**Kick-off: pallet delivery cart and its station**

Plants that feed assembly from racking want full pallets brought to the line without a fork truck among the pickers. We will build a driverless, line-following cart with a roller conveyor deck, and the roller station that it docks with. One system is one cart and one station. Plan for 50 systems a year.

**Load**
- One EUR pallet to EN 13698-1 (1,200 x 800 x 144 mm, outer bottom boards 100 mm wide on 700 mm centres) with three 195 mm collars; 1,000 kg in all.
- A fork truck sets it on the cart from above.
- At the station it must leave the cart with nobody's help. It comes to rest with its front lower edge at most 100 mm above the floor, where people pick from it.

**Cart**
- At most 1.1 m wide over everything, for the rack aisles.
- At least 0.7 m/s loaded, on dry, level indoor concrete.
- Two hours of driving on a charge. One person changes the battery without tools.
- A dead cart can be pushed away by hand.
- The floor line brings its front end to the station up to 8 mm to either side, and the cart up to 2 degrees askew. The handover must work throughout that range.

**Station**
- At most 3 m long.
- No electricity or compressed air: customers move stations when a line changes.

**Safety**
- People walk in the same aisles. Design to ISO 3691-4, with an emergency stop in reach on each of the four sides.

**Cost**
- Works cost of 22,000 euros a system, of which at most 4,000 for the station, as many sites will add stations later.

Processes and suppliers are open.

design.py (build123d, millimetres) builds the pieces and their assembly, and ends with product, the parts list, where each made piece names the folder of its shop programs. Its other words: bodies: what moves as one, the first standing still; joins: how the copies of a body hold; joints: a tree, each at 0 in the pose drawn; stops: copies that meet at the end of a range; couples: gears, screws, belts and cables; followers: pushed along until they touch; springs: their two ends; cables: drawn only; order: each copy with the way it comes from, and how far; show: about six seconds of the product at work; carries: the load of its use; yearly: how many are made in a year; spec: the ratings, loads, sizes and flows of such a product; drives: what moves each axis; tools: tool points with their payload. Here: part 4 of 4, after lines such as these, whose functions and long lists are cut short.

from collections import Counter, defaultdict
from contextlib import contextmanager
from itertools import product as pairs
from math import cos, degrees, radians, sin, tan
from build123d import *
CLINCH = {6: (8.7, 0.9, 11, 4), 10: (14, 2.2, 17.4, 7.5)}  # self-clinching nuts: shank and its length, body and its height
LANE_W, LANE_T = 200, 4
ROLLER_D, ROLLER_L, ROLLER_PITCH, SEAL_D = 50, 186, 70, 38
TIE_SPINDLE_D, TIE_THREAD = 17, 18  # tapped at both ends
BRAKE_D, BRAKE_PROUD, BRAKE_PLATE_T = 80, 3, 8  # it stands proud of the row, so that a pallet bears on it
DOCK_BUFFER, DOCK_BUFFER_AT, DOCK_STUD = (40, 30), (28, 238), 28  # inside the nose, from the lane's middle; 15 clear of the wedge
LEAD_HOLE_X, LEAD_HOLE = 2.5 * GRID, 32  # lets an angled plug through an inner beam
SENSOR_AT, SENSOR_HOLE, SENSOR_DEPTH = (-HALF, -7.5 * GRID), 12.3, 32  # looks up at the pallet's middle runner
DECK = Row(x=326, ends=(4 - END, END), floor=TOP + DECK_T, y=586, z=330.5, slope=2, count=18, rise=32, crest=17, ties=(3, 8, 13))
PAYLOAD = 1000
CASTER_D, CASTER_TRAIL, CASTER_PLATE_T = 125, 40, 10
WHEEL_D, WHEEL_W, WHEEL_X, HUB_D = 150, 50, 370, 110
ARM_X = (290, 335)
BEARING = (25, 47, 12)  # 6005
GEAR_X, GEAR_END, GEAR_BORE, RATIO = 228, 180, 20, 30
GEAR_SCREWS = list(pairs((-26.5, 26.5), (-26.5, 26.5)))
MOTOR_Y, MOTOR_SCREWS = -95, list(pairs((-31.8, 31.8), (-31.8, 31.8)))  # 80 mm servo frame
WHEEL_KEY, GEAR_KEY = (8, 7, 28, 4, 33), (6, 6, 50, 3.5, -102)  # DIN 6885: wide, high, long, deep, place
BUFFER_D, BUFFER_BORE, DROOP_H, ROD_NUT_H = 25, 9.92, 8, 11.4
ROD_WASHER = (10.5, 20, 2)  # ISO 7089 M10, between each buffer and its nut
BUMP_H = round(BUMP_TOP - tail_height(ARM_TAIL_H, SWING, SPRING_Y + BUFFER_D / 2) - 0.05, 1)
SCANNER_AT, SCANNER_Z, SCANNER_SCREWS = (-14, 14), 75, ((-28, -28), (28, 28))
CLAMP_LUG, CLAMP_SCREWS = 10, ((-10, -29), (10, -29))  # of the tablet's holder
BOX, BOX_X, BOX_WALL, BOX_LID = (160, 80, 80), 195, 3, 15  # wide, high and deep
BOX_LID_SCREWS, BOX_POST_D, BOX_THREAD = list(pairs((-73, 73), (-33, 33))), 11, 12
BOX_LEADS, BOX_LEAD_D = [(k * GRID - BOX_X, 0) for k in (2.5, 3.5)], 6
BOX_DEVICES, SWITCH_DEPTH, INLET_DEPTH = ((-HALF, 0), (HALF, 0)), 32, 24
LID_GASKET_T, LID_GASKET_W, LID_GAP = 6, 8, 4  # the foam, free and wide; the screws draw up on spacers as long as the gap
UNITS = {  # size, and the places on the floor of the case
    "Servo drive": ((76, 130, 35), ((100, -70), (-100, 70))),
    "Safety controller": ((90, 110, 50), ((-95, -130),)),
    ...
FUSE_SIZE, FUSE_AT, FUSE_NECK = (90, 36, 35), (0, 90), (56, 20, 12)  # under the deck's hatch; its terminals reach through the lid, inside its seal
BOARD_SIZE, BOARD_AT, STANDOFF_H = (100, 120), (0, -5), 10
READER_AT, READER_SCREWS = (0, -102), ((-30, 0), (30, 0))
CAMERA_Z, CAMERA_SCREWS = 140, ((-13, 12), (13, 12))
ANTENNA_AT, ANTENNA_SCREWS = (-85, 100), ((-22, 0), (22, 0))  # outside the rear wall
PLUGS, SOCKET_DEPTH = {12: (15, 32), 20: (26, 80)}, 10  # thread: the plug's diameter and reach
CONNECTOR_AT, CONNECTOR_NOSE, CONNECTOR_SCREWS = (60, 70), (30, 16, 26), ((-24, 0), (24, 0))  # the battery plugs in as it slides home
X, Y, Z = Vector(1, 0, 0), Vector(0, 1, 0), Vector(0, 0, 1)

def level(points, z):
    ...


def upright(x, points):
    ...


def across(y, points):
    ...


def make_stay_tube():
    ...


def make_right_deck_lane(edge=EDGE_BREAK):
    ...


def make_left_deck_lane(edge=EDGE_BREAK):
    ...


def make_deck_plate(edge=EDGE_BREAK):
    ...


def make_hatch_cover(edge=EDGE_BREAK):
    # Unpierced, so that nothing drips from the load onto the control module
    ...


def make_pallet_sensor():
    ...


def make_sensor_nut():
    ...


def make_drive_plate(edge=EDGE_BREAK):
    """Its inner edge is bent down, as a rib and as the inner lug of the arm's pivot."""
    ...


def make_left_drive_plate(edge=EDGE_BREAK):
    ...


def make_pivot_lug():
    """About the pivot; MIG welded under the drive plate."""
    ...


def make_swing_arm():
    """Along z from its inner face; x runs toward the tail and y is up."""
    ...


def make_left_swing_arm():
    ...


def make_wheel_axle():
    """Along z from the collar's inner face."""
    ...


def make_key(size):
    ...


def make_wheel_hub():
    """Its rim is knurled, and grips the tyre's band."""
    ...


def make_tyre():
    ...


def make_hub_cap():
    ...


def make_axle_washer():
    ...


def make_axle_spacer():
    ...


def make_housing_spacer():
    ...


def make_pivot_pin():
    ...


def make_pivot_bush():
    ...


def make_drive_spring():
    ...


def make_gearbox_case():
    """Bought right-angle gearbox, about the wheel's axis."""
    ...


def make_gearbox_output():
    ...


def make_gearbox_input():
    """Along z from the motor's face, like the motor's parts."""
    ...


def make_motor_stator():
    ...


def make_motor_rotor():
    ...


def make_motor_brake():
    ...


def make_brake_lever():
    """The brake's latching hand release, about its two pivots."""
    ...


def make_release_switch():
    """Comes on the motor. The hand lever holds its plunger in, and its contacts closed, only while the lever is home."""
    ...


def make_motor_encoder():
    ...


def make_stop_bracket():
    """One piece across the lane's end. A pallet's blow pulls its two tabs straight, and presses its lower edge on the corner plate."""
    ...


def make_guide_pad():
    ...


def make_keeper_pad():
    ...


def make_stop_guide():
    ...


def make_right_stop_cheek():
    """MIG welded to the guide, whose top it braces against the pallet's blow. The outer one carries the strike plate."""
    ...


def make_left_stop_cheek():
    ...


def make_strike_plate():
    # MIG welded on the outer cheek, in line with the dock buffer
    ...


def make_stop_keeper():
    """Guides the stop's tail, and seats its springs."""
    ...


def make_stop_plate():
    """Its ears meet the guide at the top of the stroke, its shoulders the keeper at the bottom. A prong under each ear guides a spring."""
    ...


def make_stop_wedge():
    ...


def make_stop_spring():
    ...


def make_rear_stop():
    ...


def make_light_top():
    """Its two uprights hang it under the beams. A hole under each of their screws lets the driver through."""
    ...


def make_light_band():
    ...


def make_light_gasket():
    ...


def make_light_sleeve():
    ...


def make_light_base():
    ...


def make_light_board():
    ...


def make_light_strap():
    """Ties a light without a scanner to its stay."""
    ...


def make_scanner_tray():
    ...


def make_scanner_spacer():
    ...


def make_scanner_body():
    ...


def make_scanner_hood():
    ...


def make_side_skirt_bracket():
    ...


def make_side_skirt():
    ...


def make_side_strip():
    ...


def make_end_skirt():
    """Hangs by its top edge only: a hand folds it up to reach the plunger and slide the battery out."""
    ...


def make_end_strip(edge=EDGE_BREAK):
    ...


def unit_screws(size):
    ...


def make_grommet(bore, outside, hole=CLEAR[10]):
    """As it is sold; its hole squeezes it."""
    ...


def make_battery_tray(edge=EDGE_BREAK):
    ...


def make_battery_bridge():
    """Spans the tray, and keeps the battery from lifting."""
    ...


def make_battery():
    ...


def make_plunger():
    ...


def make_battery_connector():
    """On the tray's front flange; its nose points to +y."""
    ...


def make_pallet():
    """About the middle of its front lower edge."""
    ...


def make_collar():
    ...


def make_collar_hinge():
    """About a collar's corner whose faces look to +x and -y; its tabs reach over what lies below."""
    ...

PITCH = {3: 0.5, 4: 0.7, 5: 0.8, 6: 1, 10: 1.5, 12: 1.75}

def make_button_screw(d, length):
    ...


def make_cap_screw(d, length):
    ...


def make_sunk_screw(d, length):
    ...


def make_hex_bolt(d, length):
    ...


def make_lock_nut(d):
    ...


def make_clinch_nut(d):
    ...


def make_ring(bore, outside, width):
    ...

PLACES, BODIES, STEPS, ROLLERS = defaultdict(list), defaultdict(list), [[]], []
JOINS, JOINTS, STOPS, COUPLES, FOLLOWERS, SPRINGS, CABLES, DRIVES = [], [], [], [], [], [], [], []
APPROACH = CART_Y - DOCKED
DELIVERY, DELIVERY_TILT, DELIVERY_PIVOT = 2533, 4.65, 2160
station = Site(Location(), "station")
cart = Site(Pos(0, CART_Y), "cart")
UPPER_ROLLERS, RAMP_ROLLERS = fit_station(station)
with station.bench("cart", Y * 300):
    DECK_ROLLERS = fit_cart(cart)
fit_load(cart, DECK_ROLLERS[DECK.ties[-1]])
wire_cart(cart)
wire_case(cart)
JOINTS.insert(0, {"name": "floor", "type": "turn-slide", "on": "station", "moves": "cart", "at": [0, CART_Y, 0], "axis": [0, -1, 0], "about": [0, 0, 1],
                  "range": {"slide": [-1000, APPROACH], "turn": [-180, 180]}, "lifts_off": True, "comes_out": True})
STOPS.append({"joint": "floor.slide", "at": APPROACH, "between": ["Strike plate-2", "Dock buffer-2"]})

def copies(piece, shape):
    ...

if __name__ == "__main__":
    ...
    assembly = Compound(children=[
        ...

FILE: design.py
        *copies("Swing arm", make_swing_arm()),  # Swing arm
        *copies("Left swing arm", make_left_swing_arm()),  # Left swing arm
        *copies("Pivot bush", make_pivot_bush()),  # Pivot bush
        *copies("Bearing outer ring", make_ring(32.5, *BEARING[1:])),  # Bearing outer ring
        *copies("Bearing inner ring", make_ring(BEARING[0], 32, BEARING[2])),  # Bearing inner ring
        *copies("Wheel axle", make_wheel_axle()),  # Wheel axle
        *copies("Axle spacer", make_axle_spacer()),  # Axle spacer
        *copies("Housing spacer", make_housing_spacer()),  # Housing spacer
        *copies("Wheel key", make_key(WHEEL_KEY)),  # Wheel key
        *copies("Gearbox key", make_key(GEAR_KEY)),  # Gearbox key
        *copies("Gearbox case", make_gearbox_case()),  # Gearbox case
        *copies("Gearbox output", make_gearbox_output()),  # Gearbox output
        *copies("Gearbox input", make_gearbox_input()),  # Gearbox input
        *copies("Axle washer", make_axle_washer()),  # Axle washer
        *copies("Motor stator", make_motor_stator()),  # Motor stator
        *copies("Motor rotor", make_motor_rotor()),  # Motor rotor
        *copies("Motor brake", make_motor_brake()),  # Motor brake
        *copies("Brake lever", make_brake_lever()),  # Brake lever
        *copies("Release switch", make_release_switch()),  # Release switch
        *copies("Motor encoder", make_motor_encoder()),  # Motor encoder
        *copies("Wheel hub", make_wheel_hub()),  # Wheel hub
        *copies("Tyre", make_tyre()),  # Tyre
        *copies("Hub cap", make_hub_cap()),  # Hub cap
        *copies("Drive spring", make_drive_spring()),  # Drive spring
        *copies("Drive plate", make_drive_plate()),  # Drive plate
        *copies("Left drive plate", make_left_drive_plate()),  # Left drive plate
        *copies("Pivot lug", make_pivot_lug()),  # Pivot lug
        *copies("Bump buffer", make_ring(BUFFER_BORE, BUFFER_D, BUMP_H)),  # Bump buffer
        *copies("Pivot pin", make_pivot_pin()),  # Pivot pin
        *copies("Droop buffer", make_ring(BUFFER_BORE, BUFFER_D, DROOP_H)),  # Droop buffer
        *copies("Side skirt bracket", make_side_skirt_bracket()),  # Side skirt bracket
        *copies("Side skirt", make_side_skirt()),  # Side skirt
        *copies("Side strip", make_side_strip()),  # Side strip
        *copies("Light base", make_light_base()),  # Light base
        *copies("Light board", make_light_board()),  # Light board
        *copies("Light gasket", make_light_gasket()),  # Light gasket
        *copies("Light band", make_light_band()),  # Light band
        *copies("Light sleeve", make_light_sleeve()),  # Light sleeve
        *copies("Light top", make_light_top()),  # Light top
        *copies("Scanner tray", make_scanner_tray()),  # Scanner tray
        *copies("Scanner body", make_scanner_body()),  # Scanner body
        *copies("Scanner hood", make_scanner_hood()),  # Scanner hood
        *copies("Scanner spacer", make_scanner_spacer()),  # Scanner spacer
        *copies("Stay tube", make_stay_tube()),  # Stay tube
        *copies("Light strap", make_light_strap()),  # Light strap
        *copies("Deck plate", make_deck_plate()),  # Deck plate
        *copies("Hatch cover", make_hatch_cover()),  # Hatch cover
        *copies("Pallet sensor", make_pallet_sensor()),  # Pallet sensor
        *copies("Sensor nut", make_sensor_nut()),  # Sensor nut
        *copies("Battery tray", make_battery_tray()),  # Battery tray
        *copies("Battery bridge", make_battery_bridge()),  # Battery bridge
        *copies("Battery connector", make_battery_connector()),  # Battery connector
        *copies("Battery", make_battery()),  # Battery
        *copies("Battery plunger", make_plunger()),  # Battery plunger
        *copies("End skirt", make_end_skirt()),  # End skirt
        *copies("End strip", make_end_strip()),  # End strip
        *copies("Left deck lane", make_left_deck_lane()),  # Left deck lane
        *copies("Rear stop", make_rear_stop()),  # Rear stop
        *copies("Right deck lane", make_right_deck_lane()),  # Right deck lane
        *copies("Stop bracket", make_stop_bracket()),  # Stop bracket
        *copies("Stop guide", make_stop_guide()),  # Stop guide
        *copies("Left stop cheek", make_left_stop_cheek()),  # Left stop cheek
        *copies("Right stop cheek", make_right_stop_cheek()),  # Right stop cheek
        *copies("Strike plate", make_strike_plate()),  # Strike plate
        *copies("Guide pad", make_guide_pad()),  # Guide pad
        *copies("Keeper pad", make_keeper_pad()),  # Keeper pad
        *copies("Stop plate", make_stop_plate()),  # Stop plate
        *copies("Stop wedge", make_stop_wedge()),  # Stop wedge
        *copies("Stop keeper", make_stop_keeper()),  # Stop keeper
        *copies("Grommet", make_grommet(9.2, 11.4)),  # Grommet
        *copies("Wide grommet", make_grommet(LEAD_HOLE - 3, LEAD_HOLE + 0.4, LEAD_HOLE)),  # Wide grommet
        *copies("Sealing grommet", make_grommet(4, 12.4)),  # Sealing grommet
        *copies("Stop spring", make_stop_spring()),  # Stop spring
        *copies("Pallet", make_pallet()),  # Pallet
        *copies("Collar", make_collar()),  # Collar
        *copies("Collar hinge", make_collar_hinge()),  # Collar hinge
        *copies("Button screw M3x5", make_button_screw(3, 5)),  # Button screw M3x5
        *copies("Button screw M3x8", make_button_screw(3, 8)),  # Button screw M3x8
        *copies("Button screw M4x8", make_button_screw(4, 8)),  # Button screw M4x8
        *copies("Button screw M4x10", make_button_screw(4, 10)),  # Button screw M4x10
        *copies("Button screw M6x10", make_button_screw(6, 10)),  # Button screw M6x10
        *copies("Button screw M6x12", make_button_screw(6, 12)),  # Button screw M6x12
        *copies("Button screw M6x16", make_button_screw(6, 16)),  # Button screw M6x16
        *copies("Button screw M10x16", make_button_screw(10, 16)),  # Button screw M10x16
        *copies("Button screw M10x20", make_button_screw(10, 20)),  # Button screw M10x20
        *copies("Button screw M10x25", make_button_screw(10, 25)),  # Button screw M10x25
        *copies("Cap screw M4x25", make_cap_screw(4, 25)),  # Cap screw M4x25
        *copies("Cap screw M4x40", make_cap_screw(4, 40)),  # Cap screw M4x40
        *copies("Cap screw M5x20", make_cap_screw(5, 20)),  # Cap screw M5x20
        *copies("Cap screw M6x10", make_cap_screw(6, 10)),  # Cap screw M6x10
        *copies("Cap screw M6x14", make_cap_screw(6, 14)),  # Cap screw M6x14
        *copies("Cap screw M6x16", make_cap_screw(6, 16)),  # Cap screw M6x16
        *copies("Cap screw M6x55", make_cap_screw(6, 55)),  # Cap screw M6x55
        *copies("Hex bolt M6x10", make_hex_bolt(6, 10)),  # Hex bolt M6x10
        *copies("Hex bolt M6x12", make_hex_bolt(6, 12)),  # Hex bolt M6x12
        *copies("Hex bolt M6x16", make_hex_bolt(6, 16)),  # Hex bolt M6x16
        *copies("Hex bolt M10x16", make_hex_bolt(10, 16)),  # Hex bolt M10x16
        *copies("Tie bolt M10x16", make_hex_bolt(10, 16)),  # Tie bolt M10x16
        *copies("Hex bolt M10x25", make_hex_bolt(10, 25)),  # Hex bolt M10x25
        *copies("Hex bolt M10x150", make_hex_bolt(10, 150)),  # Hex bolt M10x150
        *copies("Hex bolt M12x35", make_hex_bolt(12, 35)),  # Hex bolt M12x35
        *copies("Sunk screw M4x25", make_sunk_screw(4, 25)),  # Sunk screw M4x25
        *copies("Sunk screw M6x20", make_sunk_screw(6, 20)),  # Sunk screw M6x20
        *copies("Clinch nut M6", make_clinch_nut(6)),  # Clinch nut M6
        *copies("Lock nut M6", make_lock_nut(6)),  # Lock nut M6
        *copies("Lock nut M10", make_lock_nut(10)),  # Lock nut M10
        *copies("Lock nut M12", make_lock_nut(12)),  # Lock nut M12
        *copies("Washer M10", make_ring(*ROD_WASHER)),  # Washer M10
    ])


# ================================================================ product
RED, WHITE, ZINC, BLACK = "#c8202a paint", "#e6e7ea paint", "zinc steel", "#18181a paint"
STEEL, GALVANISED = "mild steel S235", "galvanised steel DX51D"
MADE = {
    (STEEL, RED): ["Cart side beam", "Cart cross beam", "Cart inner beam", "Station side beam", "Station cross beam", "Left upper lane", "Right upper lane", "Left ramp", "Right ramp",
                   "Left deck lane", "Right deck lane", "Ramp wall", "Toe plate", "Rear stop", "Left dock bracket", "Right dock bracket"],
    (STEEL, WHITE): ["Cube", "Cube lid", "Corner plate", "Post bracket", "Post head", "Stop bracket", "Light top", "Light base", "Scanner tray",
                     "Side skirt bracket", "End skirt bracket", "Button bracket"],
    (STEEL, ZINC): ["Tube flange", "Foot tube", "Post tube", "Trip tube", "Lever tube", "Stay tube", "Light strap", "Foot plate", "Ramp tie", "Brake plate",
                    "Caster rib", "Strike plate", "Base flange", "Side flange", "Stand plate", "Light sleeve",
                    "Beam angle", "Drive anchor", "Caster plate", "Hub cap", "Axle washer", "Stop guide", "Left stop cheek", "Right stop cheek", "Stop keeper", "Stop wedge",
                    "Scanner spacer", "Side strip"],
    ("structural steel S355", ZINC): ["Stop plate"],
    (STEEL, BLACK): ["Stand tube", "Stand flange", "Drive plate", "Left drive plate", "Pivot lug", "End strip", "Control case", "Control lid", "Battery tray", "Battery bridge"],
    (STEEL, "#6a6c70 paint"): ["Weight plate"],
    (GALVANISED, ZINC): ["Deck plate", "Hatch cover"],
    ("free-cutting steel 11SMnPb30", "blackened steel"): ["Axle spacer", "Housing spacer"],
    ("free-cutting steel 11SMnPb30", ZINC): ["Trip stub"],
    ("steel C45", "blackened steel"): ["Wheel axle", "Pivot pin"],
    ("aluminium 6061-T6", "aluminium"): ["Swing arm", "Left swing arm"],
    ("aluminium 6061-T6", "#38383c anodised aluminium"): ["Wheel hub"],
    ("phosphor bronze", "bronze"): ["Pivot bush"],
    ("acetal (POM)", "black plastic"): ["Trip bush"],
    ("acetal (POM)", "grey plastic"): ["Guide pad", "Keeper pad"],
    ("acrylic", "#5af0b4 plastic"): ["Light band"],
    ("rubber EPDM", "black rubber"): ["Side skirt", "End skirt"],
    ("rubber EPDM", "red rubber"): ["Toe buffer"],
    ("foam", "black rubber"): ["Light gasket", "Lid gasket"],
    ("rubber EPDM", "grey rubber"): ["Ramp pad"],
    ("spring steel", "steel"): ["Drive spring", "Stop spring"],
    ("FR4", "green plastic"): ["Light board", "Interface board"],
}
SCREW_NORMS = {"Button screw": "ISO7380", "Cap screw": "ISO4762", "Sunk screw": "ISO10642", "Hex bolt": "ISO4017", "Lock nut": "ISO7040", "Clinch nut": "CLINCH", "Washer": "ISO7089"}
ROLLER = "conveyor roller 50 x 1.5, 192 between walls, sealed ball bearings, captive spring-loaded 10 mm spindle, 3000 N"
CREST_ROLLER = "heavy conveyor roller 50 x 3, 192 between walls, steel bearing housings, captive spring-loaded spindle with 10 mm ends, 5000 N"
TIE_ROLLER = "conveyor roller 50 x 1.5, 192 between walls, sealed ball bearings, 17 mm spindle tapped M10, 3000 N"
BACKSTOP_ROLLER = "anti-rollback conveyor roller 50.8 x 3, 192 between walls, ball bearings and 40 N m one-way clutch, 17 mm spindle tapped M10, 5000 N"
CAM_ROLLER = "steel roller 30, 192 between walls, sealed ball bearings, spindle tapped M10, 1000 N"
MOTOR = "brushless servo motor 48 V 500 W 3000 rpm, 80 frame, with 24 V 4 N m brake, latching hand release with its monitor switch, and 1000-line safety encoder"
GEARBOX = "right-angle planetary gearbox 30:1, size 90, keyed hollow output 20"
CASTER = "heavy-duty swivel caster 125 x 50, welded fork, crowned cast polyamide wheel, plate 135 x 110, 750 kg"
ENCLOSURE = "die-cast aluminium enclosure 160 x 80 x 80, IP65, drilled for two 30 mm devices"
BUTTON = "emergency stop button 22 mm, 2 NC, 24 V 3 A, latching"
SCANNER = "safety laser scanner 24 V 6 W, 270 degrees, switched field sets"
CONSOLE = "10-inch tablet in a holder with sprung jaws and a slit clamp for 30 mm tube"
COLLAR = "hinged pallet collar 1200 x 800 x 195"


def thread(d, start, end, male=False, pitch=None):
    return {"male": male, "d": d, "pitch": pitch or PITCH[d], "from": list(start), "to": list(end)}


def tapped(d, points, way, depth):
    return [thread(d, p, Vector(p) + way * depth) for p in points]


def bought(name, finish, material, grams, **more):
    return {"bought": name, "finish": finish, "material": material, "grams": grams, **more}


def electric(piece, name, finish, grams):
    return bought(name, finish, "aluminium", grams, threads=tapped(4, level(unit_screws(UNITS[piece][0]), 0), Z, 8))


SPINDLE_THREADS = [t for s in (-1, 1) for t in tapped(10, [Z * s * (LANE_W / 2 - LANE_T)], Z * -s, TIE_THREAD)]
M12_SOCKET = [thread(12, (0, 0, 0), (0, 0, -SOCKET_DEPTH), True, 1)]
PIECES = {name: {"folder": name.lower().replace(" ", "_"), "material": material, "finish": finish} for (material, finish), names in MADE.items() for name in names}
PIECES |= {name: {"bought": f"{norm} {name.rpartition(' ')[2]}", "finish": ZINC} for name in PLACES for kind, norm in SCREW_NORMS.items() if name.startswith(kind)}
PIECES |= {
    "Standoff": {"bought": f"STANDOFF M3x{STANDOFF_H}"},
    "Bearing inner ring": {"bought": "BEARING 6005"},
    "Bearing outer ring": {"bought": "BEARING 6005"},
    "Wheel key": bought("parallel key DIN 6885 A 8x7x28", "steel", "steel", 12),
    "Gearbox key": bought("parallel key DIN 6885 A 6x6x50", "steel", "steel", 14),
    "Roller tube": bought(ROLLER, ZINC, "steel", 390),
    "Roller core": bought(ROLLER, "#e2cc20 plastic", "PA6", 50),
    "Roller spindle": bought(ROLLER, "steel", "steel", 125),
    "Crest tube": bought(CREST_ROLLER, ZINC, "steel", 760),
    "Crest core": bought(CREST_ROLLER, "#e2cc20 plastic", "steel", 190),
    "Crest spindle": bought(CREST_ROLLER, "steel", "steel", 125),
    "Tie tube": bought(TIE_ROLLER, ZINC, "steel", 390),
    "Tie spindle": bought(TIE_ROLLER, "#e2cc20 plastic", "steel", 350, threads=SPINDLE_THREADS),
    "Backstop tube": bought(BACKSTOP_ROLLER, ZINC, "steel", 820),
    "Backstop spindle": bought(BACKSTOP_ROLLER, "#e2cc20 plastic", "steel", 420, threads=SPINDLE_THREADS),
    "Cam roller": bought(CAM_ROLLER, ZINC, "steel", 380),
    "Cam spindle": bought(CAM_ROLLER, "steel", "steel", 280, threads=SPINDLE_THREADS),
    "Tie bolt M10x16": {"bought": "ISO4017 M10x16", "finish": "blackened steel"},
    "Dock buffer": bought("rubber buffer 40 x 30, 55 Shore A, with a stud M10x28", "black rubber", "rubber NR", 75, threads=[thread(10, (0, 0, 0), (0, 0, -DOCK_STUD), True)]),
    "Upper brake tube": bought("centrifugal pallet brake roller 80 x 888", ZINC, "steel", 5200),
    "Upper brake spindle": bought("centrifugal pallet brake roller 80 x 888", "#c9cc2a plastic", "steel", 2800),
    "Ramp brake tube": bought("centrifugal pallet brake roller 80 x 962", ZINC, "steel", 5500),
    "Ramp brake spindle": bought("centrifugal pallet brake roller 80 x 962", "#c9cc2a plastic", "steel", 3000),
    "Wide grommet": bought(f"push-in grommet for a {LEAD_HOLE} mm hole", "black rubber", "rubber EPDM", 3),
    "Grommet": bought("push-in grommet for an 11 mm hole", "black rubber", "rubber EPDM", 1),
    "Sealing grommet": bought("sealing grommet for an 11 mm hole and a 4 mm lead", "black rubber", "rubber EPDM", 1),
    "Box grommet": bought(f"sealing grommet for an 11 mm hole and a {BOX_LEAD_D} mm lead", "black rubber", "rubber EPDM", 1),
    "Switch box": bought(f"base of a {ENCLOSURE}", BLACK, "aluminium", 380, threads=tapped(4, across(BOX[2] - BOX_LID, BOX_LID_SCREWS), -Y, BOX_THREAD)),
    "Switch box lid": bought(f"lid of a {ENCLOSURE}", BLACK, "aluminium", 140),
    "Lid spacer": bought(f"steel spacer 10 x 6.4 x {LID_GAP}", ZINC, "steel", 2),
    "Anchor nut": bought("self-clinching lock nut M10, knurled shank for a 14 mm hole", ZINC, "steel", 10, threads=[thread(10, (0, 0, CLINCH[10][3]), (0, 0, -CLINCH[10][1]))]),
    "Tablet holder": bought(CONSOLE, BLACK, "aluminium", 450, threads=tapped(5, across(-1, CLAMP_SCREWS), -Y, CLAMP_LUG - 1)),
    "Tablet": bought(CONSOLE, "white plastic", "PC", 500),
    "Tube plug": bought("ribbed tube plug 30 x 2", "black plastic", "LDPE", 5),
    "Lead plug": bought("ribbed tube plug 30 x 2 with a 4 mm hole", "black plastic", "LDPE", 5),
    "Caster top": bought(CASTER, ZINC, "steel", 900),
    "Caster fork": bought(CASTER, ZINC, "steel", 1000),
    "Caster wheel": bought(CASTER, "#2a2a2c plastic", "PA6", 900),
    "Tyre": bought("press-on polyurethane tyre 150 x 50 x 110, 92 Shore A, on a steel band", "#1c1c1e plastic", "polyurethane", 900),
    "Bump buffer": bought(f"polyurethane hollow buffer {BUFFER_D} x {BUMP_H:g}, push fit on M10", "#b04020 plastic", "TPU", 20),
    "Droop buffer": bought(f"polyurethane hollow buffer {BUFFER_D} x {DROOP_H}, push fit on M10", "#b04020 plastic", "TPU", 4),
    "Motor stator": bought(MOTOR, BLACK, "aluminium", 1900),
    "Motor rotor": bought(MOTOR, "steel", "steel", 700),
    "Motor brake": bought(MOTOR, "#505256 paint", "steel", 600),
    "Brake lever": bought(MOTOR, "blackened steel", "steel", 80),
    "Release switch": bought(MOTOR, "black plastic", "PA6", 20),
    "Motor encoder": bought(MOTOR, "black plastic", "PC", 100),
    "Gearbox case": bought(GEARBOX, "aluminium", "aluminium", 3300, threads=tapped(6, upright(ARM_X[0], GEAR_SCREWS), -X, 14) + tapped(5, [(GEAR_X + x, MOTOR_Y, z) for x, z in MOTOR_SCREWS], Y, 14)),
    "Gearbox output": bought(GEARBOX, "steel", "steel", 500),
    "Gearbox input": bought(GEARBOX, "steel", "steel", 250),
    "Scanner body": bought(SCANNER, "#e0b818 paint", "aluminium", 600, threads=tapped(4, level(SCANNER_SCREWS, 0), Z, 8)),
    "Scanner hood": bought(SCANNER, "#101012 plastic", "PC", 150),
    "Stop switch": bought(BUTTON, "#f0cc20 plastic", "PA6", 35, threads=[thread(22, (0, 0, 0), (0, 0, -12), True, 1)]),
    "Stop button": bought(BUTTON, "#d81e1e plastic", "PA6", 10),
    "Switch nut": bought("ring nut M22x1", "black plastic", "PA6", 2, threads=[thread(22, (0, 0, 0), (0, 0, 5), pitch=1)]),
    "Main switch": bought("key switch 30 mm, off - on - reset, 60 V 5 A", "black plastic", "PA6", 90, threads=[thread(30, (0, 0, 0), (0, 0, -SWITCH_DEPTH), True, 1.5)]),
    "Charging inlet": bought("keyed, touch-proof charging socket 30 mm, 60 V 10 A, with a pilot contact that the plug opens", "black plastic", "PA6", 40,
                             threads=[thread(30, (0, 0, 0), (0, 0, -INLET_DEPTH), True, 1.5)]),
    "Pallet sensor": bought("diffuse light sensor M12, 24 V 0.5 W, range 150", "nickel", "brass", 25, threads=[thread(12, (0, 0, 0), (0, 0, -SENSOR_DEPTH), True, 1)]),
    "Sensor nut": bought("sensor nut M12x1", "nickel", "brass", 4, threads=[thread(12, (0, 0, 0), (0, 0, 4), pitch=1)]),
    "Antenna": bought("panel antenna 2.4 and 5 GHz with coaxial lead", "black plastic", "ABS", 50, threads=tapped(4, across(0, ANTENNA_SCREWS), Y, 8)),
    "Main switch nut": bought("ring nut M30x1.5", "black plastic", "PA6", 4, threads=[thread(30, (0, 0, 0), (0, 0, 6), pitch=1.5)]),
    "Battery connector": bought("blind-mate drawer connector 60 V 60 A, floating contacts", "black plastic", "PA6", 60, threads=tapped(4, across(0, CONNECTOR_SCREWS), -Y, 8)),
    "Battery": bought("lithium battery pack 48 V 20 Ah, 60 A, with protection board and thermistor", "#26282c plastic", "ABS", 7500),
    "Battery plunger": bought("index plunger M6, pin 4", "black plastic", "steel", 15, threads=[thread(6, (0, 0, 0), (0, 0, -6.5), True)]),
    "Servo drive": electric("Servo drive", "servo drive 48 V 15 A, 35 A peak, with brake output and safe torque off", "#2c4a7a paint", 400),
    "Safety controller": electric("Safety controller", "safety controller 24 V 5 W, two channels, PL d, with speed monitor and delayed outputs", "#e0b818 plastic", 350),
    "Vision computer": electric("Vision computer", "fanless vision computer 24 V 12 W with CAN and radio", "aluminium", 300),
    "Converter": electric("Converter", "DC/DC converter 48 V to 24 V and 5 V, 120 W", "aluminium", 350),
    "Contactor": electric("Contactor", "DC contactor 48 V 80 A, coil 24 V 3 W, with mirror contact", "grey plastic", 220),
    "Fuse holder": bought("sealed panel fuse box IP67, rear-fed, with its gasket, cover and fuses 58 V 40 A, 7.5 A and 5 A", "black plastic", "PA6", 80,
                          threads=tapped(4, level(unit_screws(FUSE_SIZE), 0), Z, 8)),
    "Line camera": bought("line camera 5 V 2 W with wide lens and ring light", "black plastic", "aluminium", 90, threads=tapped(4, across(0, CAMERA_SCREWS), -Y, 8)),
    "Tag reader": bought("RFID reader 5 V 1 W, potted", "#2c4a7a plastic", "ABS", 90, threads=tapped(4, level(READER_SCREWS, 0), -Z, 8)),
    "Signal socket": bought("keyed 8-pole M12 panel socket and angled plug, IP67, 60 V 2 A", "nickel", "brass", 20, threads=M12_SOCKET),
    "Tablet socket": bought("A-coded 4-pole M12 panel socket and angled plug, IP67, 60 V 4 A", "nickel", "brass", 20, threads=M12_SOCKET),
    "Key socket": bought("T-coded 4-pole M12 power socket and angled plug, IP67, 60 V 12 A", "nickel", "brass", 25, threads=M12_SOCKET),
    "Charge socket": bought("L-coded M12 power socket and angled plug, IP67, 60 V 12 A", "nickel", "brass", 25, threads=M12_SOCKET),
    "Power socket": bought("keyed M20 power socket and angled plug, IP67, 60 V 60 A", "nickel", "brass", 60, threads=[thread(20, (0, 0, 0), (0, 0, -SOCKET_DEPTH), True, 1)]),
    "Pallet": bought("EUR pallet 1200 x 800, EN 13698-1", "pine", "pine", 24000, prop=True),
    "Collar": bought(COLLAR, "spruce", "spruce", 7300, prop=True),
    "Collar hinge": bought(COLLAR, ZINC, "steel", 380, prop=True),
}


def rolled(distance, d):
    return round(degrees(2 * distance / d))


def spin(word, distance):
    """Every roller whose name holds the word, turned by a pallet that has run this far."""
    return {j["name"]: rolled(distance, BRAKE_D if "brake" in j["name"] else ROLLER_D) for j in JOINTS if j["name"].startswith(word) and "roller" in j["name"]}


def drive(run, heading, swivel):
    """The cart after a run along the floor, with this heading."""
    arc = WHEEL_X * radians(heading)
    casters = {f"caster wheel {k}": rolled(run, CASTER_D) for k in (1, 2, 3, 4)} | {f"caster swivel {k}": swivel * (1 if k % 2 else -1) for k in (1, 2, 3, 4)}
    return {"floor.slide": run, "floor.turn": heading, "right wheel": rolled(run - arc, WHEEL_D), "left wheel": rolled(run + arc, WHEEL_D), **casters}


product = {
    "name": "Pallet conveyor eQart with roller station",
    "yearly": 50,
    "pieces": PIECES,
    "bodies": dict(BODIES),
    # Every screw without a lock nut is set with threadlocker, for which the joins have no word
    "joins": JOINS,
    "joints": JOINTS,
    "stops": STOPS,
    "couples": COUPLES,
    "followers": FOLLOWERS,
    "springs": SPRINGS,
    "drives": DRIVES,
    "tools": [{"on": "Deck plate-1", "at": cart.point(0, 0, DECK.height(0) + ROLLER_D / 2), "payload_kg": PAYLOAD}],
    # One pallet stands on the deck, the upper lanes and the ramps in turn; the list names all three at once
    "carries": [{"on": rollers, "newtons": round(PAYLOAD * 9.81)} for rollers in (DECK_ROLLERS, UPPER_ROLLERS, RAMP_ROLLERS)],
    # 48 V, 60 A at most: battery, drawer connector, two-core lead of 6 mm2, power socket, 40 A fuse, two contactors in series, both servo drives.
    #   Each drive feeds its motor (13 A, 31 A peak) by the orange lead; its encoder input and 24 V brake output use the green lead.
    #   A 5 A charger plugs into the switch box, and reaches the battery through a lead of 2 x 1 mm2, the charge socket (12 A) and the 7.5 A fuse.
    #   Two more cores of 0.25 mm2 in that lead, and a yellow lead in the case, take the inlet's pilot contact to an input of the safety controller.
    #   While the charger's plug is in, or the lead is unplugged, the controller refuses the reset and keeps the contactors open.
    # 24 V, 4 A: converter, fed through the 5 A fuse and the key switch; it supplies the safety controller, the vision computer and the interface board.
    #   A blue lead of 2 x 0.5 mm2 to each drive feeds its logic, its encoder and its brake output (0.7 A), and stays live while the contactors are open.
    #   The converter takes 2.8 A at most. The key's socket (12 A) and its lead of 4 x 0.75 mm2 (feed, return and the reset contact) bear more than the fuse.
    #   With the key off the contactors are open and the brakes closed; each brake's hand lever frees its wheel. The key's third position resets the safety controller.
    #   Each lever's switch has a yellow lead to an input of the safety controller, and opens as the lever leaves home. While one is open, or unplugged,
    #   the controller refuses the reset and keeps the contactors open, and the tablet names the lever.
    #   The safety controller supplies and reads both scanners and the four stop buttons, in two channels. It holds both contactor coils and the drives' safe torque off.
    #   A button or a scanner makes a stop of category 1: the drives ramp down without a skid, then the motors are cut and the brakes close.
    #   It also reads both encoders, and sets the scanners' fields by speed and direction. The computer asks it for the short docking field
    #   at the station's tag, and gets it only under 0.1 m/s.
    #   The computer supplies and reads the pallet sensor, and stays docked until the pallet has left.
    #   The interface board switches the four light boards (40 mA each) on the computer's serial commands.
    # 5 V, 1.5 A: from the computer's ports, for both line cameras and the tag reader. The computer commands the drives over CAN.
    # 5 V, 2 A: from the converter, by its own socket (4 A) and a lead up the stand, to the tablet. Its radio link ends at the antenna outside the case.
    "cables": CABLES,
    "order": STEPS[0],
    "show": [
        {"move": drive(100, 10, 25), "seconds": 0.8},
        {"move": drive(250, 0, -20), "seconds": 0.8},
        {"move": drive(APPROACH, 0, 0), "seconds": 1.2},
        {"move": {"pallet.slide": 1300, **spin("deck", 1150), **spin("upper", 1200)}, "seconds": 2, "steady": True},
        {"move": {"pallet.slide": 1800, "pallet.turn": 1.8, **spin("upper", 1700), **spin("ramp", 550)}, "seconds": 0.8, "steady": True},
        {"move": {"pallet.slide": 2300, "pallet.turn": 3.5, **spin("upper", 2200), **spin("ramp", 1050)}, "seconds": 0.8, "steady": True},
        {"move": {"pallet.slide": DELIVERY, "pallet.turn": DELIVERY_TILT, **spin("ramp", 1280)}, "seconds": 0.6},
    ],
    "spec": {"grams": 310000, "volts": 48, "watts": 1300},
}
